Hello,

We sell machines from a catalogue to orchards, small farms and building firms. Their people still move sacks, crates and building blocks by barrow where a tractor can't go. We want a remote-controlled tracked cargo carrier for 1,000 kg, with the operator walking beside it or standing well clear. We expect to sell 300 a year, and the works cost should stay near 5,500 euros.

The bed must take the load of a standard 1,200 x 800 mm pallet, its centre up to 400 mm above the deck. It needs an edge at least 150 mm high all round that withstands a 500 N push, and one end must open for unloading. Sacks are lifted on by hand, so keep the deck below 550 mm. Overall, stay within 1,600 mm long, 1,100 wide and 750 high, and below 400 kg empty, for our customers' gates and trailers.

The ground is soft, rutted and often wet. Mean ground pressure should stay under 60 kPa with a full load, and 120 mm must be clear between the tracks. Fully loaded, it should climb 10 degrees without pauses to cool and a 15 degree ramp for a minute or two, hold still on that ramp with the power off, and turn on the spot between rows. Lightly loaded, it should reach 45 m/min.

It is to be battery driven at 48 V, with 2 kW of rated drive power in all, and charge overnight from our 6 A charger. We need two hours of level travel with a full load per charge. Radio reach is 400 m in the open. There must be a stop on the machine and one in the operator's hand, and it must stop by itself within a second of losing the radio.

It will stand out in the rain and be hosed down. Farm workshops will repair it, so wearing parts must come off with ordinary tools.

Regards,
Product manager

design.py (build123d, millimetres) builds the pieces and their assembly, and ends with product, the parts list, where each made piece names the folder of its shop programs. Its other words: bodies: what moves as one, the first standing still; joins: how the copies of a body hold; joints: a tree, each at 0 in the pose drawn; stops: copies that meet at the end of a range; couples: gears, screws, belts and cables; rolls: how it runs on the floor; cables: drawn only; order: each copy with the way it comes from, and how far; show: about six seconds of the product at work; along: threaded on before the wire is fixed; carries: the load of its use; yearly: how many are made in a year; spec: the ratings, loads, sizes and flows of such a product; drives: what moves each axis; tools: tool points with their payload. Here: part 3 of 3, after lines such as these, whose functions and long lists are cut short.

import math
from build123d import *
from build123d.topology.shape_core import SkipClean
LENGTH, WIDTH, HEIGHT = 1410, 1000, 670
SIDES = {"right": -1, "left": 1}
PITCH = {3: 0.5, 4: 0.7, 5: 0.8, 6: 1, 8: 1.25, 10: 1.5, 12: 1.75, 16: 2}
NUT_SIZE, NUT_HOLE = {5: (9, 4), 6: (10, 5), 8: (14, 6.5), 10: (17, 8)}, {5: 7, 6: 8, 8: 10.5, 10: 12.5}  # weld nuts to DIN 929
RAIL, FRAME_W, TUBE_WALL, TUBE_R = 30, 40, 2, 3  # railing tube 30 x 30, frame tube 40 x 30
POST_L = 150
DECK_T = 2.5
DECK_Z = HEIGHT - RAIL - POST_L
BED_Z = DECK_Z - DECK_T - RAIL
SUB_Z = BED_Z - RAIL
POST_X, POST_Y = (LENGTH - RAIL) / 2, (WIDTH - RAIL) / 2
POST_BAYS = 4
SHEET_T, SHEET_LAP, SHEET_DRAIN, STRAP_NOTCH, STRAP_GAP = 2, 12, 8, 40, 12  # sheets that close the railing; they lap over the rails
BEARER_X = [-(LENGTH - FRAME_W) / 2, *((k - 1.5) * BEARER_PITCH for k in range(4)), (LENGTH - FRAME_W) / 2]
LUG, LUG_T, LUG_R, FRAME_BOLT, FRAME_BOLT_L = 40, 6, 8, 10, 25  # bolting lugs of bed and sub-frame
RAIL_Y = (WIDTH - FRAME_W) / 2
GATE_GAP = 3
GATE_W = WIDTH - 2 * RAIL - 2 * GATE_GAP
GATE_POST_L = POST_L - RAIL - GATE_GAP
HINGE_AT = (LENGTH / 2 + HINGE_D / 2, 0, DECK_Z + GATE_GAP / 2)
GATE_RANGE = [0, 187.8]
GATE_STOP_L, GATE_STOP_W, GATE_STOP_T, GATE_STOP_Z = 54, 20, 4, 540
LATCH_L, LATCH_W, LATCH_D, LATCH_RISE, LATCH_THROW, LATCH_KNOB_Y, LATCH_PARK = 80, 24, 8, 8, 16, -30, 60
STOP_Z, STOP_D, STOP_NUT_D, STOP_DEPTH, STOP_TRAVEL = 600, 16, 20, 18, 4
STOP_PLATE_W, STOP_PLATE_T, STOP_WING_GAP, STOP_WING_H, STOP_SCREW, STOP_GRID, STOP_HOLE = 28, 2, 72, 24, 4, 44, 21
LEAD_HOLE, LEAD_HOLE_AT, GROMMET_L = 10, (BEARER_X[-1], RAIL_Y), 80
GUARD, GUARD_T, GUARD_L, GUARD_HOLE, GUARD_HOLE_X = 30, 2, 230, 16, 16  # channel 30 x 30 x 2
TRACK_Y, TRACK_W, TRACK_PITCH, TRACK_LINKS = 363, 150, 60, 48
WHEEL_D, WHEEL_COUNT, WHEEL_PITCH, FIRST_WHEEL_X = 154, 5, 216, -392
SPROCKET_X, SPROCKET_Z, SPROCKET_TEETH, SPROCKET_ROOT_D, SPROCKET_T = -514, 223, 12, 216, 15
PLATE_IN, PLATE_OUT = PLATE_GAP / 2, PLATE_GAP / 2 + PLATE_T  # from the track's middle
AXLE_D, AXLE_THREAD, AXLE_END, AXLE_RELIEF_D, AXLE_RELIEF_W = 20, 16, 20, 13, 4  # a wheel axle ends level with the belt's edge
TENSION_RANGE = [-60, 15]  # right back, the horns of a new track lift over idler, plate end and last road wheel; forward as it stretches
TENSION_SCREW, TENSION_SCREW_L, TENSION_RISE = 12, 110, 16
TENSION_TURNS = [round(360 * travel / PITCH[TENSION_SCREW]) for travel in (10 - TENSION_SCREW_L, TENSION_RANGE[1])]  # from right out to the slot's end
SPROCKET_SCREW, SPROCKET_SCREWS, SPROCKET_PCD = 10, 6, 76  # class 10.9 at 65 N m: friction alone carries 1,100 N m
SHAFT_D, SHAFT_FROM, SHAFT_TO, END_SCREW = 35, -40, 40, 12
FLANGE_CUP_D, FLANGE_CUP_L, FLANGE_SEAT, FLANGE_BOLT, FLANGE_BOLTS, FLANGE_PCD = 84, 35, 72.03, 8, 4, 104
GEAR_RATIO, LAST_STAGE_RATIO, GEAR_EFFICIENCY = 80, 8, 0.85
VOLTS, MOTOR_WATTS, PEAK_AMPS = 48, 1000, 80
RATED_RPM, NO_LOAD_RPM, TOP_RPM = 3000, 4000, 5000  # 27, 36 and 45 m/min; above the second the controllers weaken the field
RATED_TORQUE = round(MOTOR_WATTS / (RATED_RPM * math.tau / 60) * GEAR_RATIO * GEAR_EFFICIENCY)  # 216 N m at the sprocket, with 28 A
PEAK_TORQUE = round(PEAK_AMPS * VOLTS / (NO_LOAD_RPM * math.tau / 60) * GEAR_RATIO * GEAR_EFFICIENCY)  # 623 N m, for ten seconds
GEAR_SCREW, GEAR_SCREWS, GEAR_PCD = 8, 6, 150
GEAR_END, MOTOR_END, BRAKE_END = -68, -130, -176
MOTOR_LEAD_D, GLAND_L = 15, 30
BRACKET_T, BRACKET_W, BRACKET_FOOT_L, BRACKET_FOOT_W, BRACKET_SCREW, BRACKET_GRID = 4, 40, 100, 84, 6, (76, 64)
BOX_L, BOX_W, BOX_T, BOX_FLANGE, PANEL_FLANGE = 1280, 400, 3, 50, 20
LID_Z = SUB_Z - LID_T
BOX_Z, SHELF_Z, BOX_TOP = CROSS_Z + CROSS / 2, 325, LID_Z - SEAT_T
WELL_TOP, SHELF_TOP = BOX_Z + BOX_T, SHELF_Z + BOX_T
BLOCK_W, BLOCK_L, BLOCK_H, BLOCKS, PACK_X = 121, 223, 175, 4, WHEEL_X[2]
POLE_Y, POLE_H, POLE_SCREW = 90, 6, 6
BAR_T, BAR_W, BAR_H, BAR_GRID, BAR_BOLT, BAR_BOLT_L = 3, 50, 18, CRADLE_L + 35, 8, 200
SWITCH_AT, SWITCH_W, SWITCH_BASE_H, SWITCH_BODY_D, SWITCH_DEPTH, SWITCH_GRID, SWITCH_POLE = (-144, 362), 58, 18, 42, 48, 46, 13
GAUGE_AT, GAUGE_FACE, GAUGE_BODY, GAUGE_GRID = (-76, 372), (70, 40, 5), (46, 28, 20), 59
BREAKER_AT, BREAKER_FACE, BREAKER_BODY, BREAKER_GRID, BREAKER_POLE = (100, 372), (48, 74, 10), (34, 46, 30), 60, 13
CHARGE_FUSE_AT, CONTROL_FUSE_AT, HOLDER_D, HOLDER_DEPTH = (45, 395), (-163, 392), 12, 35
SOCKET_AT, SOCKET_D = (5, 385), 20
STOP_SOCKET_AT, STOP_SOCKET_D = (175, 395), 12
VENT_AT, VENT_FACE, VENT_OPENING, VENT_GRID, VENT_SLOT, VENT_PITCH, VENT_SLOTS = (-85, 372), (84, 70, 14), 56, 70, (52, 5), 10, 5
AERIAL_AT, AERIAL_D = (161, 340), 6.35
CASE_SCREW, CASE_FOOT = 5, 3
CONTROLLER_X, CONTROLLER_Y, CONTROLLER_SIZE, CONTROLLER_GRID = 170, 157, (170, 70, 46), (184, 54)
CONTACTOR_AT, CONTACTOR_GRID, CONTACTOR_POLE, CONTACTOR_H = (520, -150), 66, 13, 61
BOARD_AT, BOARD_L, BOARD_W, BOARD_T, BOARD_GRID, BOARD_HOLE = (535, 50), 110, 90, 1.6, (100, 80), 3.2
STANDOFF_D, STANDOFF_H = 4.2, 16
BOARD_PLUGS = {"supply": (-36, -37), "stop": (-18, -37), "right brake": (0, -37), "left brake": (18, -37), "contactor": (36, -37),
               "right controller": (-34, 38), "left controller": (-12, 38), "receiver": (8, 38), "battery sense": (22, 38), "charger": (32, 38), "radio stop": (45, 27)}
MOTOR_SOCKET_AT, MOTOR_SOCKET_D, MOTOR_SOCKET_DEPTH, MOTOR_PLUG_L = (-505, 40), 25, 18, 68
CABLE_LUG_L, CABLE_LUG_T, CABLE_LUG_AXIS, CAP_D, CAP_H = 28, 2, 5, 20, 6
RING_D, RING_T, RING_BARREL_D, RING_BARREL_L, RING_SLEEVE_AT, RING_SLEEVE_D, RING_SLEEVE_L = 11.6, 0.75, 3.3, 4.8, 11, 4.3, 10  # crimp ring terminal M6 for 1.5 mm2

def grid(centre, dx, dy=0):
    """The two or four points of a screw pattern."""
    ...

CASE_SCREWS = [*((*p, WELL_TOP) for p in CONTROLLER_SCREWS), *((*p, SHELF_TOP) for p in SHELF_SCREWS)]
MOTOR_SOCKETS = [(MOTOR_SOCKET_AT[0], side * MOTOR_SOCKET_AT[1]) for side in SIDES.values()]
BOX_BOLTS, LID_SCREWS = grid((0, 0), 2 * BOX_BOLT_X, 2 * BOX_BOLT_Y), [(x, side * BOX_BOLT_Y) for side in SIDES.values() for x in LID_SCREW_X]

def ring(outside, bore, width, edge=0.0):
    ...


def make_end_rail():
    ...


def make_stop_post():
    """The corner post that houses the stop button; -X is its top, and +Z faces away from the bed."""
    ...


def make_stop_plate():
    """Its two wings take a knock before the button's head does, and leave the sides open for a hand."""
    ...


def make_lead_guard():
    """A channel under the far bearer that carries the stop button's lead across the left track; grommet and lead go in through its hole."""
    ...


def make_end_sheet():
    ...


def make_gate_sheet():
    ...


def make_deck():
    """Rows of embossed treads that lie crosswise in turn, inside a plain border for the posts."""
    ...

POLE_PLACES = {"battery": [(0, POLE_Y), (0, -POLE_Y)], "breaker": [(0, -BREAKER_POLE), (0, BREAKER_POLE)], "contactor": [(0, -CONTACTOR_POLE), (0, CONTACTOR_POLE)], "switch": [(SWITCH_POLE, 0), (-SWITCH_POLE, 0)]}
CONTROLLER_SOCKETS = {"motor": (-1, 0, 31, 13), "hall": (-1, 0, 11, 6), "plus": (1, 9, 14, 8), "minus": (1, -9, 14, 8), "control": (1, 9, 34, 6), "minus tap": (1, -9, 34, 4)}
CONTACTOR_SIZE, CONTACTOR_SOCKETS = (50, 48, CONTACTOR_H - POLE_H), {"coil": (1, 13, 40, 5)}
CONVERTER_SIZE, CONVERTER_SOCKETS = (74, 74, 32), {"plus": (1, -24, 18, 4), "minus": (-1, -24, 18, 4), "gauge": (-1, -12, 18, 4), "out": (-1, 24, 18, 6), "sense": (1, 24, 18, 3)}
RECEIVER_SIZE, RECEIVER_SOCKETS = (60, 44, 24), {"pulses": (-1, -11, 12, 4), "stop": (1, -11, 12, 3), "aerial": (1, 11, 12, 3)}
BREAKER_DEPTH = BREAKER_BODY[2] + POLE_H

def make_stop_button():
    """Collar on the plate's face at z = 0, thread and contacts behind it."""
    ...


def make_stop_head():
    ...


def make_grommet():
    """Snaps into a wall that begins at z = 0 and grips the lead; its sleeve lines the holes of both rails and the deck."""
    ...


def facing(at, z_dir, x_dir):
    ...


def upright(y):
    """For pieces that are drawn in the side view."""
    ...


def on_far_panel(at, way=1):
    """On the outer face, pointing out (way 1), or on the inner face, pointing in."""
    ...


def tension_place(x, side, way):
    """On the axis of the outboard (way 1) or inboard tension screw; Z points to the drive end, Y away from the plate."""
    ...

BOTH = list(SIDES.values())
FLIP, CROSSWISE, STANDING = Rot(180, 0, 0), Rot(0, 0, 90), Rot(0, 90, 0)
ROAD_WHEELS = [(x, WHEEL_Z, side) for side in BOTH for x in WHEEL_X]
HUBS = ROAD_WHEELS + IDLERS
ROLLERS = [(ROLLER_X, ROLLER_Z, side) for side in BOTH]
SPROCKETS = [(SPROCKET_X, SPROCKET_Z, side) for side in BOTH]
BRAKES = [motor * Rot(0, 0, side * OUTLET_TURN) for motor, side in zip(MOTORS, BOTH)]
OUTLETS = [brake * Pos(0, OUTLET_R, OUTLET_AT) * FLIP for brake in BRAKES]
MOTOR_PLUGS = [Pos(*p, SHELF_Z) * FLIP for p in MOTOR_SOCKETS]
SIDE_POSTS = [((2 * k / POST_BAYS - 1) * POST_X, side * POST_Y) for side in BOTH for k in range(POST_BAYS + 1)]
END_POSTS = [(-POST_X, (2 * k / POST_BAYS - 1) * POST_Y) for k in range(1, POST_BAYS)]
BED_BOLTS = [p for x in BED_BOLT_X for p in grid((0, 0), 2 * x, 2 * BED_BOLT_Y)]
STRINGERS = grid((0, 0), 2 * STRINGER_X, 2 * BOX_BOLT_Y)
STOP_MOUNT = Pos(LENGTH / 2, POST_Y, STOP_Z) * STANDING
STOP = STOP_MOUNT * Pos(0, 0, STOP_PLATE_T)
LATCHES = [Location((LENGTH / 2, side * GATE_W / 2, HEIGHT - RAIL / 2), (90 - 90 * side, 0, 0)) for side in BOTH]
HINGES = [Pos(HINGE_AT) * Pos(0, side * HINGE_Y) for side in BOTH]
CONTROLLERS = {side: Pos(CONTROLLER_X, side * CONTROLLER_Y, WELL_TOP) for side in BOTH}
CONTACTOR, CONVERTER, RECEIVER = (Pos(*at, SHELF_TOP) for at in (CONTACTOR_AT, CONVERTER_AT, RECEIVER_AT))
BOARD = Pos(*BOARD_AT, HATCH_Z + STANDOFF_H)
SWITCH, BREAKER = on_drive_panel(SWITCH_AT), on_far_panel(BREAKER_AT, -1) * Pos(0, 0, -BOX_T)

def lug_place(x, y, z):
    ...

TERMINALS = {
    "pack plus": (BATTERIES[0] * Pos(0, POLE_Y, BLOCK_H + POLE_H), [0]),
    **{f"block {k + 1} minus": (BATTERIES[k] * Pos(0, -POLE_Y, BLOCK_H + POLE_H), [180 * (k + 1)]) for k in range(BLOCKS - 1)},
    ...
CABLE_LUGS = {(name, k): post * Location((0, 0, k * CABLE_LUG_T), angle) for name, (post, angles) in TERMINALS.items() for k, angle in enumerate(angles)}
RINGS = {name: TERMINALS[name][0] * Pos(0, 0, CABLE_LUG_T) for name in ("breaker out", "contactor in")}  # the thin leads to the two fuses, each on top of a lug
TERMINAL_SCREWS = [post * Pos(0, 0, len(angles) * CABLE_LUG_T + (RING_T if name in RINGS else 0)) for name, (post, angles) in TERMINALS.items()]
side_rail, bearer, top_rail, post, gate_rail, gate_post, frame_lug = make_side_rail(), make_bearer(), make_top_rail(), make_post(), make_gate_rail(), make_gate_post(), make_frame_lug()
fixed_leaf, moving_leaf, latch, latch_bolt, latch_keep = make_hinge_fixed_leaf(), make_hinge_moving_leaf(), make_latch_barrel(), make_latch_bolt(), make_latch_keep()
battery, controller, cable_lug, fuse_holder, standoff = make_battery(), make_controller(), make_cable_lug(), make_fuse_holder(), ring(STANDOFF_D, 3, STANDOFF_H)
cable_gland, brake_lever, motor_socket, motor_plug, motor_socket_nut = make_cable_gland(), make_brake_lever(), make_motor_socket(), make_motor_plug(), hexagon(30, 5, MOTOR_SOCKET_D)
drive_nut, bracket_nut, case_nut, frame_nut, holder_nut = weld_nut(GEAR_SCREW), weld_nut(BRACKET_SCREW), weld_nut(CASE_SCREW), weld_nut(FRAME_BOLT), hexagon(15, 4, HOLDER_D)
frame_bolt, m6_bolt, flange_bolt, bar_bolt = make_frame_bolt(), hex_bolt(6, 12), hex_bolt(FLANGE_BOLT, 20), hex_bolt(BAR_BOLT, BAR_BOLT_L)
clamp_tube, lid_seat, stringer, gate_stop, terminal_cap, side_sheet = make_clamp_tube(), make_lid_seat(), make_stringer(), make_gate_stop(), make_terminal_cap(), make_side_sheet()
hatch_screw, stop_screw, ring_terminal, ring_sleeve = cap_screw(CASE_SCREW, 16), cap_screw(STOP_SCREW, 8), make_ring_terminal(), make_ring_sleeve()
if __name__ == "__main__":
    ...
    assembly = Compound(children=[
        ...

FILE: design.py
        on_far_panel(CHARGE_FUSE_AT) * fuse_holder,  # Charge fuse-1
        on_far_panel(CONTROL_FUSE_AT) * fuse_holder,  # Control fuse-1
        *[on_far_panel(at, -1) * holder_nut for at in (CHARGE_FUSE_AT, CONTROL_FUSE_AT)],  # Fuse nut
        *[place * motor_socket for place in MOTOR_PLUGS],  # Motor socket
        *[place * motor_plug for place in MOTOR_PLUGS],  # Motor plug
        *[Pos(*p, SHELF_TOP) * motor_socket_nut for p in MOTOR_SOCKETS],  # Motor socket nut
        *[place * cable_lug for place in CABLE_LUGS.values()],  # Cable lug
        *[place * ring_terminal for place in RINGS.values()],  # Ring terminal
        *[place * ring_sleeve for place in RINGS.values()],  # Ring sleeve
        *[place * m6_bolt for place in TERMINAL_SCREWS],  # Terminal screw
        *[place * terminal_cap for place in TERMINAL_SCREWS],  # Terminal cap

        *[Pos(0, side * RAIL_Y, SUB_Z + RAIL / 2) * side_rail for side in BOTH],  # Sub-frame rail
        *[Pos(x, 0, SUB_Z + RAIL / 2) * CROSSWISE * bearer for x in BEARER_X],  # Sub-frame bearer
        *[Pos(*p, SUB_Z + RAIL / 2) * stringer for p in STRINGERS],  # Stringer
        Location((*LEAD_HOLE_AT, SUB_Z - GUARD), -90) * Pos(-GUARD_HOLE_X, 0) * make_lead_guard(),  # Lead guard-1
        *[lug_place(*p, BED_Z - LUG_T) * frame_lug for p in BED_BOLTS],  # Sub-frame lug
        *[lug_place(*p, SUB_Z) * frame_lug for p in BOX_BOLTS],  # Sub-frame lug
        *[Pos(*p, BED_Z - LUG_T) * FLIP * frame_bolt for p in BED_BOLTS],  # Frame bolt
        *[Pos(*p, BOX_TOP - BOX_T) * FLIP * frame_bolt for p in BOX_BOLTS],  # Frame bolt
        *[Pos(*p, SUB_Z + LUG_T) * frame_nut for p in BOX_BOLTS],  # Sub-frame nut
        *[Pos(0, side * RAIL_Y, BED_Z + RAIL / 2) * side_rail for side in BOTH],  # Bed rail
        *[Pos(x, 0, BED_Z + RAIL / 2) * CROSSWISE * bearer for x in BEARER_X],  # Bed bearer
        *[lug_place(*p, BED_Z) * frame_lug for p in BED_BOLTS],  # Bed lug
        *[Pos(*p, BED_Z + LUG_T) * frame_nut for p in BED_BOLTS],  # Bed nut
        Pos(0, 0, DECK_Z - DECK_T) * make_deck(),  # Deck-1
        *[Pos(*p, DECK_Z + POST_L / 2) * STANDING * post for p in SIDE_POSTS[:-1] + END_POSTS],  # Post
        Pos(*SIDE_POSTS[-1], DECK_Z + POST_L / 2) * STANDING * make_stop_post(),  # Stop post-1
        STOP_MOUNT * make_stop_plate(),  # Stop plate-1
        *[STOP * Pos(p) * stop_screw for p in grid((0, 0), STOP_GRID)],  # Stop screw
        STOP * make_stop_button(),  # Stop button-1
        STOP * make_stop_head(),  # Stop head-1
        STOP_MOUNT * FLIP * ring(STOP_NUT_D, STOP_D, 4),  # Stop button nut-1
        Pos(*LEAD_HOLE_AT, SUB_Z) * make_grommet(),  # Grommet-1
        *[Pos(0, side * POST_Y, HEIGHT - RAIL / 2) * top_rail for side in BOTH],  # Top rail
        Pos(-POST_X, 0, HEIGHT - RAIL / 2) * CROSSWISE * make_end_rail(),  # End rail-1
        *[upright(side * (WIDTH / 2 - RAIL - SHEET_T / 2) + SHEET_T / 2) * Pos(0, DECK_Z) * side_sheet for side in BOTH],  # Side sheet
        facing((RAIL - LENGTH / 2, 0, DECK_Z), (1, 0, 0), (0, 1, 0)) * make_end_sheet(),  # End sheet-1
        facing((LENGTH / 2 - RAIL - SHEET_T, 0, HEIGHT - RAIL - GATE_POST_L - SHEET_LAP), (1, 0, 0), (0, 1, 0)) * make_gate_sheet(),  # Gate sheet-1
        *[Pos(POST_X, 0, z) * CROSSWISE * gate_rail for z in (DECK_Z + GATE_GAP + RAIL / 2, HEIGHT - RAIL / 2)],  # Gate rail
        *[Pos(POST_X, way * (GATE_W - RAIL) / 2, HEIGHT - RAIL - GATE_POST_L / 2) * STANDING * gate_post for way in (-1, 0, 1)],  # Gate post
        *[Pos(LENGTH / 2, side * (GATE_W - GATE_GAP) / 2, GATE_STOP_Z) * STANDING * gate_stop for side in BOTH],  # Gate stop
        *[place * fixed_leaf for place in HINGES],  # Hinge fixed leaf
        *[place * moving_leaf for place in HINGES],  # Hinge moving leaf
        *[place * latch for place in LATCHES],  # Latch barrel
        *[place * latch_bolt for place in LATCHES],  # Latch bolt
        *[place * latch_keep for place in LATCHES],  # Latch keep
    ])


# ---------------------------------------------------------------- product

def copies(name, first, last=None):
    return [f"{name}-{k}" for k in range(first, (last or first) + 1)]


def share(name, k, each=1):
    """The copies that belong to the k-th (from 0) of several like groups."""
    return copies(name, k * each + 1, (k + 1) * each)


def made(folder, material, finish, **more):
    return {"folder": folder, "material": material, "finish": finish, **more}


def bought(name, material, finish, grams=None, threads=()):
    return {"bought": name, "material": material, "finish": finish, **({"grams": grams} if grams else {}), **({"threads": list(threads)} if threads else {})}


def standard(name, finish="zinc steel"):
    return {"bought": name, "finish": finish}


def thread(male, d, z0, z1, at=(0, 0), pitch=None):
    return {"male": male, "d": d, "pitch": pitch or PITCH[d], "from": [*at, z0], "to": [*at, z1]}


def welded_nut(d, finish):
    return bought(f"weld nut DIN929 M{d}", S235, finish, {5: 1.5, 6: 2, 8: 5.5, 10: 10}[d], [thread(False, d, 0, NUT_SIZE[d][1])])


def pole_threads(unit, top):
    return [thread(False, POLE_SCREW, top, top - 14, at) for at in POLE_PLACES[unit]]


def put(names, way, travel):
    return {"put": names, "from": list(way), "travel": travel}


def cable(d, colour, *points):
    """A cable on the chassis through these corners, each rounded to three and a half diameters."""
    points = [Vector(p) for p in points]
    ways = [(b - a).normalized() for a, b in zip(points, points[1:])]
    through = [(points[0], ways[0])]
    for point, before, after in zip(points[1:], ways, ways[1:]):
        reach = 3.5 * d * math.tan(math.radians(before.get_angle(after)) / 2)
        middle = point + (after - before).normalized() * (math.hypot(reach, 3.5 * d) - 3.5 * d)
        through += [(point - before * reach, before), (middle, (before + after).normalized()), (point + after * reach, after)]
    through.append((points[-1], ways[-1]))
    return {"d": d, "finish": f"{colour} rubber", "through": [["chassis", [round(v, 2) for v in p], [round(v, 3) for v in way]] for p, way in through]}

def lug_lead(name, straight, k=0):
    """The mouth of a cable lug, and a point that far out of it."""
    return [(CABLE_LUGS[name, k] * Pos(CABLE_LUG_L + run, 0, CABLE_LUG_AXIS)).position for run in (0, straight)]


def ring_lead(name, straight):
    """The barrel of a ring terminal, and a point that far out of its sleeve."""
    return [(RINGS[name] * Pos(RING_SLEEVE_AT + run, 0, RING_BARREL_D / 2)).position for run in (RING_BARREL_L - 0.8, RING_SLEEVE_L + straight)]


def socket_lead(place, size, socket, straight):
    """The floor of a socket, and a point that far out of it."""
    end, y, z, _ = socket
    return [(place * Pos(end * (size[0] / 2 + run), y, z)).position for run in (-3.5, straight)]


def controller_lead(side, name, straight):
    return socket_lead(CONTROLLERS[side], CONTROLLER_SIZE, CONTROLLER_SOCKETS[name], straight)


def converter_lead(name, straight):
    return socket_lead(CONVERTER, CONVERTER_SIZE, CONVERTER_SOCKETS[name], straight)


def receiver_lead(name, straight):
    return socket_lead(RECEIVER, RECEIVER_SIZE, RECEIVER_SOCKETS[name], straight)


def board_lead(name, z):
    foot = (BOARD * Pos(*BOARD_PLUGS[name], BOARD_T)).position
    return [foot, Vector(foot.X, foot.Y, z)]


def motor_lead(side):
    """From the motor's gland in an open loop to its plug."""
    k = BOTH.index(side)
    inside, straight = ((OUTLETS[k] * Pos(0, 0, z)).position for z in (-6, GLAND_L + 24))
    return [inside, straight, (*MOTOR_SOCKETS[k], 190), (MOTOR_PLUGS[k] * Pos(0, 0, MOTOR_PLUG_L - 12)).position]


def motor_tail(side, dx, dy, z):
    """One of the leads that rise from the back of a motor's socket."""
    return [(MOTOR_SOCKET_AT[0] + dx, side * (MOTOR_SOCKET_AT[1] + dy), height) for height in (SHELF_Z + MOTOR_SOCKET_DEPTH, z)]


def stop_lead():
    """From the button's tabs down the post, through the rails and along its guard to its plug."""
    (x, y), z = LEAD_HOLE_AT, SUB_Z - 20
    tabs = LENGTH / 2 + STOP_PLATE_T - STOP_DEPTH - 3
    plug = [(on_far_panel(STOP_SOCKET_AT) * Pos(run, 0, 30)).position for run in (45, 24)]
    return [(tabs, POST_Y, STOP_Z), (tabs, POST_Y, STOP_Z - 50), (x, y, DECK_Z + 25), (x, y, z), (x, y + GUARD_HOLE_X - GUARD_L - 10, z), *plug]


def panel_lead(at, x, straight):
    return [(x, *at), (x - math.copysign(straight, x), *at)]


def holder_lead(at, way, straight):
    """The inlet (way 1) or the outlet of a fuse holder."""
    return panel_lead((at[0], at[1] + 3 * way), BOX_L / 2 - HOLDER_DEPTH, straight)


def contactor_lead(name, straight):
    return socket_lead(CONTACTOR, CONTACTOR_SIZE, CONTACTOR_SOCKETS[name], straight)


def socket_pin(dy, dz, straight):
    """One of the charging socket's three pins."""
    return panel_lead((SOCKET_AT[0] + dy, SOCKET_AT[1] + dz), BOX_L / 2 - 22, straight)


def harness():
    lane, duct = BOX_W / 2 - BOX_T - 9, LID_Z - 7  # along the walls, and under the lid
    heavy = [
        cable(8, "red", *lug_lead("pack plus", 50), (420, 158, 385), *reversed(lug_lead("breaker in", 30))),
        cable(8, "red", *lug_lead("breaker out", 49), (-587, 177, SWITCH_AT[1]), lug_lead("switch in", 0)[0]),
        cable(8, "red", *lug_lead("switch out", 29), (300, SWITCH_AT[0] - SWITCH_POLE, duct), *reversed(lug_lead("contactor in", 70))),
        cable(8, "red", *lug_lead("contactor out", 90), *reversed(controller_lead(-1, "plus", 90))),
        cable(8, "red", *lug_lead("contactor out", 32, 1), (375, -77, 396), (375, 166, 340), *reversed(controller_lead(1, "plus", 120))),
        cable(8, "black", *lug_lead("pack minus", 30), (340, 148, 413), *reversed(controller_lead(1, "minus", 85))),
        cable(8, "black", *lug_lead("pack minus", 90, 1), (-260, -130, 402), (250, -130, 402), (340, -166, 380), *reversed(controller_lead(-1, "minus", 85))),
        *[cable(8, "black", lug_lead(f"block {k} minus", 0)[0], lug_lead(f"block {k + 1} plus", 0)[0]) for k in range(1, BLOCKS)],
    ]
    drives = [c for name, side in SIDES.items() for c in (
        cable(MOTOR_LEAD_D, "black", *motor_lead(side)),
        cable(13, "black", *motor_tail(side, -4, 0, 392), (-400, side * CONTROLLER_Y, 392), *reversed(controller_lead(side, "motor", 360))),
        cable(6, "grey", *motor_tail(side, 6, -5, 366), (-420, side * 60, 366), (-330, side * 135, 232), *reversed(controller_lead(side, "hall", 100))),
        cable(5, "blue", *motor_tail(side, 7, 3, 370), (-470, side * 90, 350), (-440, side * lane, 345), (420, side * lane, 345), (450, side * lane, 404), *reversed(board_lead(f"{name} brake", 404))),
        cable(6, "grey", *controller_lead(side, "control", 30 if side < 0 else 95), (430, side * 120, 372), *reversed(board_lead(f"{name} controller", 372))),
    )]
    light = [
        cable(3, "red", *ring_lead("contactor in", 20), *reversed(holder_lead(CONTROL_FUSE_AT, 1, 25))),
        cable(3, "red", *holder_lead(CONTROL_FUSE_AT, -1, 14), *reversed(converter_lead("plus", 38))),
        cable(4, "black", *controller_lead(-1, "minus tap", 40), (400, -79, 300), *reversed(converter_lead("minus", 58))),
        cable(6, "white", *converter_lead("out", 45), (443, -10, 392), *reversed(board_lead("supply", 392))),
        cable(3, "white", *converter_lead("sense", 22), (584, -10, 372), *reversed(board_lead("battery sense", 372))),
        cable(4, "white", *converter_lead("gauge", 70), (380, -60, 418), (-560, -60, 418), *reversed(panel_lead(GAUGE_AT, GAUGE_BODY[2] - BOX_L / 2, 24))),
        cable(5, "yellow", *stop_lead()),
        cable(5, "yellow", *board_lead("stop", 418), (560, 120, 418), *reversed(panel_lead(STOP_SOCKET_AT, BOX_L / 2 - 16, 40))),
        cable(5, "blue", *board_lead("contactor", 412), (572, -95, 412), *reversed(contactor_lead("coil", 40))),
        cable(4, "grey", *board_lead("receiver", 386), (470, 120, 386), *reversed(receiver_lead("pulses", 30))),
        cable(3, "yellow", *board_lead("radio stop", 378), (580, 139, 378), *reversed(receiver_lead("stop", 20))),
        cable(3, "black", receiver_lead("aerial", 0)[0], (BOX_L / 2 - 12, *AERIAL_AT)),
        cable(3, "red", *ring_lead("breaker out", 34), (574, 45, 359), *reversed(holder_lead(CHARGE_FUSE_AT, -1, 31))),
        cable(3, "red", *holder_lead(CHARGE_FUSE_AT, 1, 13), *reversed(socket_pin(3, -2, 26))),
        cable(4, "black", *controller_lead(1, "minus tap", 45), (320, 110, 330), (420, -5, 415), (540, -10, 415), *reversed(socket_pin(-3, -2, 30))),
        cable(3, "green", *board_lead("charger", 410), (590, 10, 410), *reversed(socket_pin(0, 3, 20))),
    ]
    return heavy + drives + light


GREY, GREEN, YELLOW_ZINC, MILL_SCALE = "#596168 paint", "#9fd321 paint", "#d6c98e zinc steel", "blackened steel"
S235, S355, C45, DC01 = "mild steel S235", "structural steel S355", "steel C45", "steel DC01"
GEAR_MOTOR = ("brushless motor 48 V 1000 W 3000 rpm, 4000 unloaded, 6000 at most, 0.12 ohm, IP65, with planetary gearbox 80:1 for 700 N m peak, splined shaft 8 x 36 x 42, "
              "Hall sensors, thermistor and 12 V spring brake 4 N m with hand release")
RING_TERMINAL = "crimp ring terminal M6, red, 0.5-1.5 mm2"
MAIN_SWITCH, STOP_BUTTON = "battery isolator switch 48 V 200 A, rotary", "mushroom stop button 16 mm, short body, latching, IP65, 2 NC 5 A"
GATE_HINGE, GATE_LATCH = "weld-on butt hinge 80 x 60 x 3", "weld-on spring bolt latch 8 mm with hold-back notch"
CHARGING_SOCKET, AERIAL = "charging socket 20 mm, 3 shrouded contacts, 60 V 10 A, with cap", "radio aerial 2.4 GHz with SMA bulkhead"
BEARING_6207, BEARING_6204, BEARING_6001 = "ball bearing 6207-2RS, 35 x 72 x 17", "ball bearing 6204-2RS, 20 x 47 x 14", "ball bearing 6001-2RS, 12 x 28 x 8"
UP, DOWN, AHEAD, BEHIND = (0, 0, 1), (0, 0, -1), (1, 0, 0), (-1, 0, 0)

pieces = {
    "Inner plate": made("inner_plate", S355, GREY),
    "Outer plate": made("outer_plate", S355, GREY),
    "Frame cover": made("frame_cover", S235, GREY),
    "Cross member": made("cross_member", S355, GREY),
    "Middle cross member": made("middle_cross_member", S355, GREY),
    "Tow lug": made("tow_lug", S355, GREY),
    "Tension lug": made("tension_lug", S235, GREY),
    "Box floor": made("box_floor", S235, GREY),
    "Box wall": made("box_wall", S235, GREY),
    "Lid seat": made("lid_seat", S235, GREY),
    "Drive panel": made("drive_panel", S235, GREY),
    "Far panel": made("far_panel", S235, GREY),
    "Battery cradle": made("battery_cradle", S235, GREY),
    "Box lid": made("box_lid", "aluminium 5052-H32", GREY),
    "Wheel hub": made("wheel_hub", S355, YELLOW_ZINC),
    "Wheel dish": made("wheel_dish", S355, YELLOW_ZINC),  # it takes the guide horns' side thrust; bought as the cold-forming grade S355MC
    "Idler disc": made("idler_disc", S355, YELLOW_ZINC),
    "Bearing sleeve": made("bearing_sleeve", S235, "zinc steel"),
    "Axle spacer": made("axle_spacer", S235, "zinc steel"),
    "Wheel axle": made("wheel_axle", C45, YELLOW_ZINC),
    "Idler axle": made("idler_axle", C45, YELLOW_ZINC),
    "Idler collar": made("idler_collar", S235, YELLOW_ZINC),
    "Roller bracket": made("roller_bracket", S235, GREY),
    "Carrier roller": made("carrier_roller", "acetal (POM)", "light grey plastic"),
    "Roller axle": made("roller_axle", C45, "zinc steel"),
    "Roller spacer": made("roller_spacer", S235, "zinc steel"),
    "Sprocket hub": made("sprocket_hub", C45, "zinc steel"),
    "Drive spacer": made("drive_spacer", S235, "zinc steel"),
    "Sprocket": made("sprocket", "wear steel 450 HB", "black paint"),
    "Bearing flange": made("bearing_flange", C45, "#9a908c zinc steel"),
    "End washer": made("end_washer", C45, "zinc steel"),
    "Battery mat": made("battery_mat", "foam", "black foam"),
    "Clamp bar": made("clamp_bar", S235, GREY),
    "Clamp tube": made("clamp_tube", S235, "zinc steel"),
    "Board hatch": made("board_hatch", DC01, GREY),
    "Hatch gasket": made("hatch_gasket", "rubber EPDM", "black rubber"),
    "Mixer board": made("mixer_board", "FR4", "green"),
    "Sub-frame rail": made("side_rail", S235, GREY, inside=MILL_SCALE),
    "Sub-frame bearer": made("bearer", S235, GREY),
    "Stringer": made("stringer", S235, GREY),
    "Lead guard": made("lead_guard", S235, GREY),
    "Sub-frame lug": made("frame_lug", S235, GREY),
    "Bed rail": made("side_rail", S235, GREEN),
    "Bed bearer": made("bearer", S235, GREEN),
    "Bed lug": made("frame_lug", S235, GREEN),
    "Deck": made("deck", DC01, GREEN),
    "Post": made("post", S235, GREEN),
    "Stop post": made("stop_post", S235, GREEN),
    "Stop plate": made("stop_plate", S235, "yellow paint"),
    "Top rail": made("top_rail", S235, GREEN, inside=MILL_SCALE),
    "End rail": made("end_rail", S235, GREEN),
    "Gate rail": made("gate_rail", S235, GREEN),
    "Gate post": made("gate_post", S235, GREEN),
    "Gate stop": made("gate_stop", S235, GREEN),
    "Side sheet": made("side_sheet", S235, GREEN),
    "End sheet": made("end_sheet", S235, GREEN),
    "Gate sheet": made("gate_sheet", S235, GREEN),

    "Track": bought("rubber track 150 x 60 x 48, endless belt with steel cords and cores", "rubber", "#2b2b2e rubber", 15000),
    "Gear case": bought(GEAR_MOTOR, "ductile iron", "black paint", 4000),
    "Output shaft": bought(GEAR_MOTOR, "alloy steel 42CrMo4", "bright steel", 2230, [thread(False, END_SCREW, SHAFT_TO + PLATE_OUT, SHAFT_TO + PLATE_OUT - 28)]),
    "Output bearing": bought(GEAR_MOTOR, "bearing steel 100Cr6", "bright steel", 130),
    "Output seal": bought(GEAR_MOTOR, "rubber NBR", "black rubber", 20),
    "First stage": bought(GEAR_MOTOR, "case-hardening steel 16MnCr5", "bright steel", 780),
    "Motor housing": bought(GEAR_MOTOR, "aluminium A380", "black paint", 660),
    "Motor stator": bought(GEAR_MOTOR, "electrical steel M400-50A", "copper", 1900),
    "Motor rotor": bought(GEAR_MOTOR, "steel C45", "bright steel", 980),
    "Motor bearing": bought(GEAR_MOTOR, "bearing steel 100Cr6", "bright steel", 30),
    "Hall board": bought(GEAR_MOTOR, "FR4", "green", 10),
    "Brake disc": bought(GEAR_MOTOR, "aluminium 6061-T6", "black", 80),
    "Brake magnet": bought(GEAR_MOTOR, S235, "zinc steel", 820),
    "Brake cover": bought(GEAR_MOTOR, "aluminium A380", "black paint", 190),
    "Brake lever": bought(GEAR_MOTOR, "PA6-GF30", "black plastic", 20),
    "Cable gland": bought(GEAR_MOTOR, "PA6", "black plastic", 18),
    "Wheel bearing inner ring": bought(BEARING_6204, "bearing steel 100Cr6", "bright steel", 36),
    "Wheel bearing outer ring": bought(BEARING_6204, "bearing steel 100Cr6", "bright steel", 74),
    "Roller bearing inner ring": bought(BEARING_6001, "bearing steel 100Cr6", "bright steel", 7),
    "Roller bearing outer ring": bought(BEARING_6001, "bearing steel 100Cr6", "bright steel", 15),
    "Drive bearing inner ring": bought(BEARING_6207, "bearing steel 100Cr6", "bright steel", 100),
    "Drive bearing outer ring": bought(BEARING_6207, "bearing steel 100Cr6", "blackened steel", 190),
    "Hinge fixed leaf": bought(GATE_HINGE, S235, GREEN, 90),
    "Hinge moving leaf": bought(GATE_HINGE, S235, GREEN, 73),
    "Latch barrel": bought(GATE_LATCH, S235, GREEN, 95),
    "Latch bolt": bought(GATE_LATCH, "stainless steel 304", "stainless steel", 37),
    "Latch keep": bought(GATE_LATCH, S235, GREEN, 38),
    "Battery": bought("sealed lead-acid battery 12 V 45 Ah, 223 x 121 x 175", "ABS", "#24425c plastic", 12500, pole_threads("battery", BLOCK_H + POLE_H)),
    "Controller": bought("brushless motor controller 48 V, 100 A phase, with field weakening, Hall, thermistor and braking inputs, a fault output and two buffered Hall outputs, keyed plugs",
                         "aluminium 6063-T6", "aluminium", 750),
    "Main breaker": bought("panel circuit breaker 58 V 125 A, manual reset, IP67, brass inserts M5", "PA6-GF30 V0", "black plastic", 150,
                           [*pole_threads("breaker", BREAKER_DEPTH), *(thread(False, CASE_SCREW, 0, -8.5, (0, way * BREAKER_GRID / 2)) for way in (-1, 1))]),
    "Vent": bought("louvred filter vent 84 x 70 with gasket, IP55, 13 cm2, brass inserts M5", "ASA", "black plastic", 45, [thread(False, CASE_SCREW, 0, 8.5, p) for p in grid((0, 0), VENT_GRID)]),
    "Lid seal": bought("self-adhesive closed-cell EPDM foam tape 12 x 6, 3.6 m", "foam", "black foam", 35),
    "Terminal cap": bought("push-on insulating cap for M6 terminals", "TPE", "black rubber", 2),
    "Grommet": bought("rubber sleeve grommet, 80 long, for a hole of 10 in a wall of 2, bore 5", "rubber EPDM", "black rubber", 4),
    "Contactor": bought("sealed contactor 48 V 150 A, 12 V coil, with precharge resistor", "PA6-GF30 V0", "black plastic", 380, pole_threads("contactor", CONTACTOR_H)),
    "Converter": bought("DC-DC converter 48 V to 12 V 10 A, potted", "aluminium A380", "aluminium", 290),
    "Receiver": bought("radio receiver 2.4 GHz 12 V, 6 channels, fail-safe, with monitored stop relay; paired with a hand transmitter that has a latching mushroom stop", "ABS", "black plastic", 70),
    "Main switch": bought(MAIN_SWITCH, "PA6-GF30 V0", "#f08a12 plastic", 230, [*pole_threads("switch", SWITCH_DEPTH), *(thread(False, 4, 0, -10, p) for p in grid((0, 0), SWITCH_GRID, SWITCH_GRID))]),
    "Switch knob": bought(MAIN_SWITCH, "PA6-GF30 V0", "#dc2430 plastic", 30),
    "Battery gauge": bought("battery gauge 48 V with hour meter, brass inserts M3", "ABS", "#3a3a3e plastic", 45, [thread(False, 3, 0, -4, p) for p in grid((0, 0), GAUGE_GRID)]),
    "Stop button": bought(STOP_BUTTON, "PA6", "black plastic", 10, [thread(True, STOP_D, 0, -10, pitch=1)]),
    "Stop head": bought(STOP_BUTTON, "PA6", "red plastic", 6),
    "Stop button nut": bought("ring nut M16 x 1, nylon", "PA6", "grey plastic", 1, [thread(False, STOP_D, 0, 4, pitch=1)]),
    "Stop socket": bought("circular panel socket M12 A, 4 pins, 4 A, IP67", "brass", "nickel", 16, [thread(True, STOP_SOCKET_D, 0, -11, pitch=1), thread(True, STOP_SOCKET_D, 3, 12, pitch=1)]),
    "Stop plug": bought("circular cable plug M12 A, 4 pins, angled, 4 A, IP67", "PA6", "black plastic", 18, [thread(False, STOP_SOCKET_D, 4, 12, pitch=1)]),
    "Stop socket nut": bought("panel nut M12 x 1", "PA6", "black plastic", 1, [thread(False, STOP_SOCKET_D, 0, 4, pitch=1)]),
    "Charging socket": bought(CHARGING_SOCKET, "zinc", "nickel", 30, [thread(True, SOCKET_D, 0, -12, pitch=1)]),
    "Socket nut": bought("panel nut M20 x 1", "brass", "nickel", 5, [thread(False, SOCKET_D, 0, 4, pitch=1)]),
    "Aerial": bought(AERIAL, "TPE", "black plastic", 15, [thread(True, AERIAL_D, 0, -12, pitch=0.7)]),
    "Aerial nut": bought("SMA panel nut 1/4-36", "brass", "brass", 1, [thread(False, AERIAL_D, 0, 3, pitch=0.7)]),
    "Motor socket": bought("keyed panel socket M25, 3 contacts of 80 A and 9 of 5 A, IP67", "PA6", "black plastic", 35,
                           [thread(True, MOTOR_SOCKET_D, 0, -12, pitch=1.5), thread(True, MOTOR_SOCKET_D, 3, 16, pitch=1.5)]),
    "Motor plug": bought("keyed cable plug M25, 3 contacts of 80 A and 9 of 5 A, IP67", "PA6", "black plastic", 60, [thread(False, MOTOR_SOCKET_D, 4, 16, pitch=1.5)]),
    "Charge fuse": bought("panel fuse holder 12 mm with ceramic fuse 10 A 125 V DC", "PA6", "black plastic", 8, [thread(True, HOLDER_D, 0, -12, pitch=1)]),
    "Control fuse": bought("panel fuse holder 12 mm with ceramic fuse 5 A 125 V DC", "PA6", "black plastic", 8, [thread(True, HOLDER_D, 0, -12, pitch=1)]),
    "Fuse nut": bought("panel nut M12 x 1", "PA6", "black plastic", 1, [thread(False, HOLDER_D, 0, 4, pitch=1)]),
    "Motor socket nut": bought("lock nut M25 x 1.5, nylon", "PA6", "black plastic", 3, [thread(False, MOTOR_SOCKET_D, 0, 5, pitch=1.5)]),
    "Cable lug": bought("tubular cable lug SC16-6, 16 mm2, M6, with shrink sleeve", "copper", "tin", 8),
    "Ring terminal": bought(RING_TERMINAL, "copper", "tin", 0.9),
    "Ring sleeve": bought(RING_TERMINAL, "PVC", "red plastic", 0.1),
    "Standoff": standard(f"STANDOFF M3x{STANDOFF_H}"),
    "Axle nut": bought("serrated flange nut DIN6923 M16", "steel", YELLOW_ZINC, 45, [thread(False, AXLE_THREAD, 0, 16)]),
    "Frame bolt": bought("serrated flange bolt DIN6921 M10 x 25, 8.8", "steel", "zinc steel", 31, [thread(True, FRAME_BOLT, 0, -FRAME_BOLT_L)]),
    "Gear nut": welded_nut(GEAR_SCREW, GREY),
    "Flange nut": welded_nut(FLANGE_BOLT, GREY),
    "Bracket nut": welded_nut(BRACKET_SCREW, GREY),
    "Case nut": welded_nut(CASE_SCREW, GREY),
    "Hatch nut": welded_nut(CASE_SCREW, GREY),
    "Clamp nut": welded_nut(BAR_BOLT, GREY),
    "Sub-frame nut": welded_nut(FRAME_BOLT, GREY),
    "Bed nut": welded_nut(FRAME_BOLT, GREEN),
    "Tension screw": standard(f"ISO4017 M{TENSION_SCREW}x{TENSION_SCREW_L}", YELLOW_ZINC),
    "Tension lock nut": standard(f"ISO4032 M{TENSION_SCREW}", YELLOW_ZINC),
    "Terminal screw": standard("ISO4017 M6x12"),
    # The screws below are ordered with a locking patch to DIN 267-28, which their names leave out
    "Bracket bolt": standard("ISO4017 M6x12"),
    "Clamp bolt": standard(f"ISO4017 M{BAR_BOLT}x{BAR_BOLT_L}"),
    "Flange bolt": standard("ISO4017 M8x20", YELLOW_ZINC),
    "Roller screw": standard("ISO7380 M6x12"),
    "Gear screw": standard("ISO4762 M8x25"),
    "Sprocket screw": standard("ISO4762 M10x25"),
    "End screw": standard("ISO10642 M12x30", "blackened steel"),
    "Case screw": standard("ISO4762 M5x10"),
    "Hatch screw": standard("ISO4762 M5x16"),
    "Lid screw": standard("ISO4762 M5x10"),
    "Breaker screw": standard("ISO4762 M5x10"),
    "Vent screw": standard("ISO4762 M5x10"),
    "Stop screw": standard("ISO4762 M4x8"),
    "Switch screw": standard("ISO4762 M4x12"),
    "Board screw": standard("ISO4762 M3x6"),
    "Gauge screw": standard("ISO4762 M3x6"),
}

bodies, joins, joints, couples, stops, drives, order = {"chassis": []}, [], [], [], [], [], []


def joined(kind, one, others):
    joins.extend([one, other, kind] for other in others)


def hinge(name, on, x, z, side, held):
    bodies[name] = held
    joints.append({"name": name, "type": "hinge", "on": on, "moves": name, "at": [x, side * TRACK_Y, z], "axis": [0, 1, 0]})


def with_nuts(sheet, *sets):
    """Projection welds each set of nuts to the sheet from its side, and gives the name of that group."""
    for nuts, _ in sets:
        joined("weld", sheet, nuts)
    order.append({"group": f"{sheet} with nuts", "steps": [{"put": [sheet]}, *(put(nuts, way, 15) for nuts, way in sets)]})
    return f"@{sheet} with nuts"


# The chassis is MIG welded in a fixture; the box is seam welded all round, and its rim ground flush
inner_plates, outer_plates, covers = ([with_nuts(f"{sheet}-{k + 1}", (share(nut, k, count), (0, side * y, z))) for k, side in enumerate(BOTH)] for sheet, nut, count, y, z in (
    ("Inner plate", "Gear nut", GEAR_SCREWS, 1, 0), ("Outer plate", "Flange nut", FLANGE_BOLTS, -1, 0), ("Frame cover", "Bracket nut", 4, 0, -1)))
floor = with_nuts("Box floor-1", (copies("Case nut", 1, len(CASE_SCREWS)) + copies("Clamp nut", 1, 2), DOWN), (copies("Hatch nut", 1, 4), UP))
order += [{"put": inner_plates[:1]}, put([*copies("Cross member", 1, 2), "Middle cross member-1"], (0, 1, 0), 130), put(inner_plates[1:], (0, 1, 0), 130), *(put([cover], UP, 100) for cover in covers)]
for k, side in enumerate(BOTH):
    inner, outer, cover = f"Inner plate-{k + 1}", f"Outer plate-{k + 1}", f"Frame cover-{k + 1}"
    outer_lug, inner_lug = share("Tension lug", k, 2)
    joined("weld", inner, [cover, *copies("Cross member", 1, 2), "Middle cross member-1", inner_lug])
    joined("weld", outer, [cover, outer_lug])
    joined("weld", f"Box wall-{k + 1}", ["Box floor-1", "Drive panel-1", "Far panel-1", f"Lid seat-{k + 1}", *copies("Cross member", 1, 2), "Middle cross member-1"])
    joined("weld", outer, copies("Cross member", 1, 2))
    order += [put([outer_plates[k]], (0, side, 0), 50), put([outer_lug], (0, side, 0), 30), put([inner_lug], (0, -side, 0), 30)]
joined("weld", "Box floor-1", ["Drive panel-1", "Far panel-1", "Battery cradle-1"])
joined("weld", "Cross member-2", ["Tow lug-1"])
order += [put(["Tow lug-1"], AHEAD, 30), put([floor], UP, 150), put(["Battery cradle-1"], UP, 150), put(copies("Box wall", 1, 2), UP, 250), put(["Drive panel-1"], BEHIND, 30), put(["Far panel-1"], AHEAD, 30),
          put(copies("Lid seat", 1, 2), UP, 20)]

order += [put(copies("Motor socket", 1, 2), DOWN, 25), put(copies("Motor socket nut", 1, 2), UP, 25)]

# Road wheels and idlers: each is welded, bored, plated and given its bearings and greased spacers, then caught by its axle between the plates
for k, (x, z, side) in enumerate(HUBS):
    n, is_idler, outward, inward = k - len(ROAD_WHEELS), k >= len(ROAD_WHEELS), (0, side, 0), (0, -side, 0)
    hand = "right" if side < 0 else "left"
    name = f"{hand} idler" if is_idler else f"{hand} road wheel {k % WHEEL_COUNT + 1}"
    hub, sleeve, shaft = f"Wheel hub-{k + 1}", f"Bearing sleeve-{k + 1}", f"Idler axle-{n + 1}" if is_idler else f"Wheel axle-{k + 1}"
    treads = share("Idler disc", n) if is_idler else share("Wheel dish", k, 2)
    inners, outers, spacers, nuts = (share(part, k, 2) for part in ("Wheel bearing inner ring", "Wheel bearing outer ring", "Axle spacer", "Axle nut"))
    joined("weld", hub, treads)
    joined("press", hub, outers)
    order += [
        {"group": name, "steps": [{"put": [hub]}, *(put([tread], way, 70) for tread, way in zip(treads, (outward, inward))), put([inners[1], outers[1]], inward, 20), put([sleeve], outward, 80),
                                  put([inners[0], outers[0]], outward, 20), put(spacers[:1], outward, 10), put(spacers[1:], inward, 10)]},
        put([f"@{name}"], AHEAD if is_idler else DOWN, 200), put([shaft], outward, 190),
    ]
    if is_idler:
        collars, screws, locks = (share(part, n, 2) for part in ("Idler collar", "Tension screw", "Tension lock nut"))
        slide = f"{hand} tension slide"
        bodies[slide] = [shaft, sleeve, *inners, *spacers, *nuts, *collars]
        turns = [f"{hand} {where} tension screw" for where in ("outer", "inner")]
        joints.append({"name": slide, "type": "slide", "on": "chassis", "moves": slide, "at": [x, side * TRACK_Y, z], "axis": list(AHEAD), "range": TENSION_RANGE,
                       "after": dict.fromkeys(turns, TENSION_TURNS[0]), "holds_by": [collars[0], screws[0]]})
        stops += [{"joint": slide, "at": end, "between": [shaft, f"Outer plate-{n + 1}"]} for end in TENSION_RANGE]
        order += [put([collars[0]], outward, 50), put([collars[1]], inward, 50)]
        for turn, tension, lock, way in zip(turns, screws, locks, (1, -1)):
            bodies[turn] = [tension]  # its lock nut, backed off while it is set, stays drawn against the lug
            joints.append({"name": turn, "type": "screw", "on": "chassis", "moves": turn, "at": list(tension_place(x, side, way).position), "axis": list(AHEAD), "pitch": PITCH[TENSION_SCREW],
                           "range": TENSION_TURNS, "comes_out": True, "after": {slide: TENSION_RANGE[1]}, "holds_by": [tension, lock]})
            order += [{"group": turn, "steps": [{"put": [tension]}, put([lock], AHEAD, TENSION_SCREW_L - 10)]}, put([f"@{turn}"], BEHIND, TENSION_SCREW_L - 20)]
    order += [put([nuts[0]], outward, 30), put([nuts[1]], inward, 30)]
    hinge(name, slide if is_idler else "chassis", x, z, side, [hub, *treads, *outers])
    couples.append({"follows": name, "drive": f"{hand} sprocket", "between": [treads[0], f"Sprocket-{BOTH.index(side) + 1}"], "belt": f"Track-{BOTH.index(side) + 1}"})

# Drives, carrier rollers and tracks
for k, (hand, side) in enumerate(SIDES.items()):
    outward, inward, drive, n = (0, side, 0), (0, -side, 0), f"{hand} sprocket", k + 1
    turning = [f"{part}-{n}" for part in ("Output shaft", "Sprocket hub", "Sprocket", "Drive spacer", "Drive bearing inner ring", "End washer", "End screw")]
    hinge(drive, "chassis", *SPROCKETS[k], turning + share("Sprocket screw", k, SPROCKET_SCREWS))
    hinge(f"{hand} first stage", "chassis", *SPROCKETS[k], [f"First stage-{n}"])
    hinge(f"{hand} rotor", "chassis", *SPROCKETS[k], [f"Motor rotor-{n}", f"Brake disc-{n}"])
    couples += [{"follows": f"{hand} first stage", "drive": drive, "ratio": LAST_STAGE_RATIO, "between": [f"First stage-{n}", f"Output shaft-{n}"], "unit": True},
                {"follows": f"{hand} rotor", "drive": f"{hand} first stage", "ratio": GEAR_RATIO / LAST_STAGE_RATIO, "between": [f"Motor rotor-{n}", f"First stage-{n}"], "unit": True}]
    drives.append({"joint": drive, "by": [f"Motor stator-{n}", f"Motor rotor-{n}"], "rated": RATED_TORQUE, "peak": PEAK_TORQUE, "speed": TOP_RPM / GEAR_RATIO * 6, "brake": True})
    unit = [f"{part}-{n}" for part in ("Gear case", "Output shaft", "Output seal", "First stage", "Motor housing", "Motor stator", "Motor rotor", "Hall board", "Brake disc", "Brake magnet", "Brake cover",
                                       "Brake lever", "Cable gland")]
    release = f"{hand} brake release"
    bodies[release] = [f"Brake lever-{n}"]
    joints.append({"name": release, "type": "hinge", "on": "chassis", "moves": release, "at": list((BRAKES[k] * Pos(0, 0, BRAKE_END)).position), "axis": [0, 1, 0], "range": [0, 90],
                   "holds_by": [f"Brake lever-{n}", f"Brake cover-{n}"]})
    order += [
        {"group": f"{hand} sprocket set", "steps": [{"put": [f"Sprocket hub-{n}"]}, put([f"Sprocket-{n}"], outward, 40), put(share("Sprocket screw", k, SPROCKET_SCREWS), outward, 30)]},
        {"group": f"{hand} geared motor", "steps": [{"put": unit + share("Output bearing", k, 2) + share("Motor bearing", k, 2)}]},
        put([f"@{hand} sprocket set"], BEHIND, 220),
        {"put": [f"@{hand} geared motor"], "path": [[0, -side * 105, 0], [0, 0, -200]]},
        {"put": share("Gear screw", k, GEAR_SCREWS), "path": [[0, -side * 215, 0], [0, 0, -200]]},
        put([f"Motor plug-{n}"], DOWN, 25), put([f"Drive spacer-{n}"], outward, 50),
        put([f"Drive bearing inner ring-{n}", f"Drive bearing outer ring-{n}"], outward, 45), put([f"End washer-{n}"], outward, 30), put([f"End screw-{n}"], outward, 45),
        put([f"Bearing flange-{n}"], outward, 45), put(share("Flange bolt", k, FLANGE_BOLTS), outward, 20),
    ]
    roller, shaft, inners, outers = f"Carrier roller-{n}", f"Roller axle-{n}", share("Roller bearing inner ring", k, 2), share("Roller bearing outer ring", k, 2)
    hinge(f"{hand} carrier roller", "chassis", *ROLLERS[k], [roller, *outers])
    couples.append({"follows": f"{hand} carrier roller", "drive": drive, "between": [roller, f"Sprocket-{n}"], "belt": f"Track-{n}"})
    joined("press", roller, outers)
    order += [
        put([f"Roller bracket-{n}"], UP, 30), put(share("Bracket bolt", k, 4), UP, 15),
        {"group": f"{hand} roller", "steps": [{"put": [roller]}, put([inners[1], outers[1]], inward, 20), put([shaft], outward, 110), put([inners[0], outers[0]], outward, 20),
                                              put([f"Roller spacer-{2 * n - 1}"], outward, 10), put([f"Roller spacer-{2 * n}"], inward, 10)]},
        put([f"@{hand} roller"], UP, 70), put([f"Roller screw-{2 * n - 1}"], outward, 15), put([f"Roller screw-{2 * n}"], inward, 15),
        {"put": [f"Track-{n}"], "in_place": "wound"},  # the endless belt is hooked on the sprocket, then lifted over the idler, which is right back
    ]

# Electrics, the battery last
lug_numbers = {key: k + 1 for k, key in enumerate(CABLE_LUGS)}
order += [
    put(["Main switch-1", "Switch knob-1"], BEHIND, 55), {"put": copies("Switch screw", 1, 4), "path": [[65, 0, 0], [0, 0, 120]]},
    put(["Battery gauge-1"], BEHIND, 25), put(copies("Gauge screw", 1, 2), AHEAD, 10),
    put(["Main breaker-1", "Vent-1", "Stop socket-1", "Charging socket-1", "Aerial-1", "Charge fuse-1", "Control fuse-1"], AHEAD, 40),
    put([*copies("Breaker screw", 1, 2), *copies("Vent screw", 1, 2), "Stop socket nut-1", "Socket nut-1", "Aerial nut-1", *copies("Fuse nut", 1, 2)], BEHIND, 50),
]
bodies |= {"main switch": ["Switch knob-1"], "stop button": ["Stop head-1"]}
joints += [
    {"name": "main switch", "type": "hinge", "on": "chassis", "moves": "main switch", "at": list(SWITCH.position), "axis": list(AHEAD), "range": [0, 90], "holds_by": ["Switch knob-1", "Main switch-1"]},
    {"name": "stop button", "type": "slide", "on": "chassis", "moves": "stop button", "at": list(STOP.position), "axis": list(BEHIND), "range": [0, STOP_TRAVEL],
     "holds_by": ["Stop head-1", "Stop button-1"]},  # a twist of its head releases it
]
for way, stage in ((AHEAD, ["switch in", "switch out"]), (BEHIND, ["breaker in", "breaker out"]), (UP, [name for name in TERMINALS if not name.startswith(("switch", "breaker"))])):
    numbers = [list(TERMINALS).index(name) + 1 for name in stage]
    order += [put([f"Cable lug-{lug_numbers[name, k]}" for name in stage if (name, k) in lug_numbers], way, 10) for k in range(max(len(TERMINALS[name][1]) for name in stage))]
    order += [put([f"Ring terminal-{k + 1}", f"Ring sleeve-{k + 1}"], way, 10) for k, name in enumerate(RINGS) if name in stage]
    order += [{"put": [f"Terminal screw-{n}" for n in numbers], "path": [[20 * c for c in way], [0, 0, 100]]}, put([f"Terminal cap-{n}" for n in numbers], way, 10)]
    joins += [[f"Terminal screw-{n}", f"Terminal cap-{n}", "press"] for n in numbers]
    if way == BEHIND:
        order += [
            put([*copies("Controller", 1, 2), "Contactor-1", "Converter-1", "Receiver-1"], UP, 210), put(copies("Case screw", 1, len(CASE_SCREWS)), UP, 15),
            {"group": "board on its hatch", "steps": [{"put": ["Board hatch-1"]}, put(copies("Standoff", 1, 4), DOWN, 15), put(["Mixer board-1"], UP, 20), put(copies("Board screw", 1, 4), UP, 10),
                                                      put(["Hatch gasket-1"], UP, 30)]},
            put(["@board on its hatch"], DOWN, 40), put(copies("Hatch screw", 1, 4), DOWN, 20),
            put(["Battery mat-1"], UP, 210), *(put([block], UP, 210) for block in copies("Battery", 1, BLOCKS)),
            put(copies("Clamp tube", 1, 2), UP, 210), put(["Clamp bar-1"], UP, 40), put(copies("Clamp bolt", 1, 2), UP, 230),
        ]
joined("glue", "Battery cradle-1", ["Battery mat-1"])  # the mat is self-adhesive
joined("press", "Board hatch-1", copies("Standoff", 1, 4))
joined("glue", "Lid seal-1", [*copies("Box wall", 1, 2), "Drive panel-1", "Far panel-1"])
order += [put(["Lid seal-1"], UP, 20), put(["Box lid-1"], UP, 20), put(copies("Lid screw", 1, len(LID_SCREWS)), UP, 15)]

# Sub-frame, bed and tailgate are MIG welded in jigs; the deck is stitch welded from below, on both sides of the rail under each post.
# To change the batteries, the stop plug and four bolts from below free bed and sub-frame together, and the lid stays screwed down until they are off.
for frame in ("Sub-frame", "Bed"):
    bearers = copies(f"{frame} bearer", 1, len(BEARER_X))
    spots = BED_BOLTS + (BOX_BOLTS if frame == "Sub-frame" else [])
    for rail in copies(f"{frame} rail", 1, 2):
        joined("weld", rail, bearers)
    for k, (x, _) in enumerate(spots):
        joined("weld", f"{frame} lug-{k + 1}", [min(zip(BEARER_X, bearers), key=lambda b: abs(b[0] - x))[1]])
    steps = [{"put": [f"{frame} rail-1"]}, put(bearers, UP, 40), put([f"{frame} rail-2"], UP, 40), put(copies(f"{frame} lug", 1, len(spots)), UP, 40)]
    lugs = copies(f"{frame} lug", len(BED_BOLTS) + 1 if frame == "Sub-frame" else 1, len(spots))
    nuts = copies(f"{frame} nut", 1, len(lugs))
    joins += [[lug, nut, "weld"] for lug, nut in zip(lugs, nuts)]
    steps.append(put(nuts, UP, 30))
    order.append({"group": frame, "steps": steps})
    if frame == "Sub-frame":
        for k, (x, _) in enumerate(STRINGERS):
            joined("weld", f"Stringer-{k + 1}", bearers[:2] if x < 0 else bearers[-2:])
        joined("weld", "Lead guard-1", [bearers[-1], "Sub-frame rail-2"])
        steps += [put(copies("Stringer", 1, len(STRINGERS)), UP, 40), put(["Lead guard-1"], DOWN, 20)]
        order += [put(["@Sub-frame"], UP, 30), put(copies("Frame bolt", len(BED_BOLTS) + 1, len(spots)), DOWN, 30)]
posts = copies("Post", 1, len(SIDE_POSTS + END_POSTS) - 1)
posts.insert(len(SIDE_POSTS) - 1, "Stop post-1")
side_posts = [posts[:POST_BAYS + 1], posts[POST_BAYS + 1:len(SIDE_POSTS)]]
joined("weld", "Deck-1", [*copies("Bed rail", 1, 2), *bearers, *posts])

joined("weld", "End rail-1", [*posts[len(SIDE_POSTS):], *copies("Top rail", 1, 2)])
joined("weld", "End sheet-1", ["Deck-1", "End rail-1", *posts[len(SIDE_POSTS):]])
for k in range(2):
    joined("weld", f"Top rail-{k + 1}", [*side_posts[k], f"Latch keep-{k + 1}"])
    joined("weld", f"Side sheet-{k + 1}", ["Deck-1", f"Top rail-{k + 1}", *side_posts[k][1:-1]])
    joined("weld", f"Gate post-{2 * k + 1}", [f"Gate stop-{k + 1}"])
    stops += [{"joint": "tailgate", "at": end, "between": [f"Gate stop-{k + 1}", met]} for end, met in zip(GATE_RANGE, (side_posts[k][-1], f"Sub-frame bearer-{len(BEARER_X)}"))]
    joined("weld", f"Gate rail-{k + 1}", [*copies("Gate post", 1, 3), "Gate sheet-1", *copies(("Hinge moving leaf", "Latch barrel")[k], 1, 2)])
joined("weld", bearers[-1], copies("Hinge fixed leaf", 1, 2))
steps += [
    put(["Deck-1"], UP, 20), put(posts, UP, 20), put(copies("Top rail", 1, 2), UP, 20), put(["End rail-1"], UP, 40), put(copies("Side sheet", 1, 2), UP, 190), put(["End sheet-1"], UP, 190),
    {"group": "gate frame", "steps": [{"put": ["Gate rail-1"]}, put(copies("Gate post", 1, 3), UP, 20), put(["Gate rail-2"], UP, 20), put(copies("Gate stop", 1, 2), AHEAD, 20), put(["Gate sheet-1"], BEHIND, 20),
                                      *(put([f"Hinge fixed leaf-{n}", f"Hinge moving leaf-{n}"], AHEAD, 20) for n in (1, 2)),
                                      *(put([f"Latch barrel-{n}", f"Latch bolt-{n}", f"Latch keep-{n}"], AHEAD, 20) for n in (1, 2))]},
    put(["@gate frame"], AHEAD, 40),  # fixed leaves and keeps are welded with the gate shut and its bolts shot, so they line up
]
joined("snap", "Sub-frame rail-2", ["Grommet-1"])
order += [
    put(["@Bed"], UP, 30), put(copies("Frame bolt", 1, len(BED_BOLTS)), DOWN, 30), put(["Grommet-1"], DOWN, GROMMET_L + GUARD + 10),
    {"group": "stop on its plate", "steps": [{"put": ["Stop plate-1"]}, put(["Stop button-1", "Stop head-1"], AHEAD, 25), put(["Stop button nut-1"], BEHIND, 20)]},
    put(["@stop on its plate"], AHEAD, 25), put(copies("Stop screw", 1, 2), AHEAD, 15), put(["Stop plug-1"], AHEAD, 15),  # the plug is wired once the lead is threaded
]
bodies["tailgate"] = [*copies("Gate rail", 1, 2), *copies("Gate post", 1, 3), "Gate sheet-1", *copies("Gate stop", 1, 2), *copies("Hinge moving leaf", 1, 2), *copies("Latch barrel", 1, 2)]
joints.append({"name": "tailgate", "type": "hinge", "on": "chassis", "moves": "tailgate", "at": list(HINGE_AT), "axis": [0, 1, 0], "range": GATE_RANGE, "holds_by": "hand",
               "after": {f"{hand} latch.slide": LATCH_THROW for hand in SIDES}})
for k, (hand, side) in enumerate(SIDES.items()):
    bodies[f"{hand} latch"] = [f"Latch bolt-{k + 1}"]
    joints.append({"name": f"{hand} latch", "type": "turn-slide", "on": "tailgate", "moves": f"{hand} latch", "at": list((LATCHES[k] * Pos(LATCH_RISE, 0)).position), "axis": [0, -side, 0],
                   "range": {"slide": [0, LATCH_THROW], "turn": [0, LATCH_PARK]}, "after": {f"{hand} latch.slide": LATCH_THROW}, "holds_by": [f"Latch bolt-{k + 1}", f"Latch barrel-{k + 1}"]})


def travel(turns, seconds):
    """Each turn of the sprockets lays down as many links as they have teeth."""
    return {"move": {"roll": turns * SPROCKET_TEETH * TRACK_PITCH, **{f"{hand} sprocket": 360 * turns for hand in SIDES}}, "seconds": seconds}


product = {
    "name": "Remote-controlled tracked cargo carrier",
    "yearly": 300,
    "pieces": pieces,
    "bodies": bodies,
    "joins": joins,
    "joints": joints,
    "stops": stops,
    "couples": couples,
    "drives": drives,
    "tools": [{"on": "Deck-1", "at": [0, 0, DECK_Z], "payload_kg": 1000}],
    "carries": [{"on": ["Deck-1"], "newtons": 9810}],
    "rolls": {"along": list(AHEAD), "wheels": []},
    # 48 V, 45 Ah, 92 A at most: pack plus > breaker 125 A > main switch > contactor > both controllers (set to draw 45 A each) > pack minus, in 16 mm2.
    # Each motor, 28 A rated and 80 A for ten seconds: one lead with three phases of 6 mm2 and screened cores for Hall sensors, thermistor, release switch and brake, plugged in under the shelf.
    # Charger, 6 A: socket > fuse 10 A > breaker > pack, in 1.5 mm2, so it charges with the main switch off. Its plug earths the socket's third pin, which holds the stop relay off.
    # 12 V, 10 A: main switch > fuse 5 A > converter > mixer board > receiver. The gauge and the board's voltage sense hang on the converter's 48 V input.
    # Stop loop, 12 V, 0.03 A: fuse 0.25 A > stop button > receiver's stop relay > coil of the board's stop relay > watchdog > the button's second contact > minus. A crushed lead blows the fuse.
    # The receiver opens its relay at once on the transmitter's mushroom, and 0.45 s after loss of radio; the watchdog opens 0.05 s after the processor's last pulse.
    # 12 V behind the stop relay, 3.6 A: both brakes, 1.7 A each, and the contactor coil; each has its own transistor, which the processor also shuts when the loop opens, and an 18 V clamp.
    # 5 V, 0.05 A: the board's regulator > processor, watchdog and tilt sensor. Throttle and steering become a speed, a direction and a motor-braking line for each controller.
    # Each controller returns a fault line and two Hall lines, whose order gives the direction: the brakes close once the motors stand, and at once if one rolls against its command.
    # On loss of radio (0.1 s) or a controller's warning the motors ramp down in 0.3 s before the brakes close. After any stop it needs centred sticks and the transmitter's start button.
    # Slopes: the load's centre lies over the deck's middle and at most 400 above it. Beyond 10 degrees the tilt sensor holds the speed to 18 m/min; beyond 20 it only lets it creep back.
    # Long runs are tied to clips on the walls, which are left out
    "cables": harness(),
    "order": order,
    "show": [
        {"move": {"main switch": 90}, "seconds": 0.4},
        travel(2, 2.4),
        {"move": {f"{hand} latch.slide": LATCH_THROW for hand in SIDES}, "seconds": 0.2},
        {"move": {f"{hand} latch.turn": LATCH_PARK for hand in SIDES}, "seconds": 0.2},
        {"move": {"tailgate": 180}, "seconds": 1},
        {"move": {"tailgate": 0}, "seconds": 0.8},
        {"move": {f"{hand} latch.turn": 0 for hand in SIDES}, "seconds": 0.2},
        {"move": {f"{hand} latch.slide": 0 for hand in SIDES}, "seconds": 0.2},
        travel(1, 1.2),
    ],
    "spec": {
        "size": [LENGTH, WIDTH, HEIGHT], "volts": VOLTS, "watts": 2 * MOTOR_WATTS,
        "grams": 345000,
        "loads": [{"joint": "right sprocket", "newton_metres": PEAK_TORQUE}, {"on": "Wheel dish-1", "newtons": 3000, "way": list(UP)}, {"on": "Top rail-1", "newtons": 500, "way": [0, -1, 0]}],
    },
}
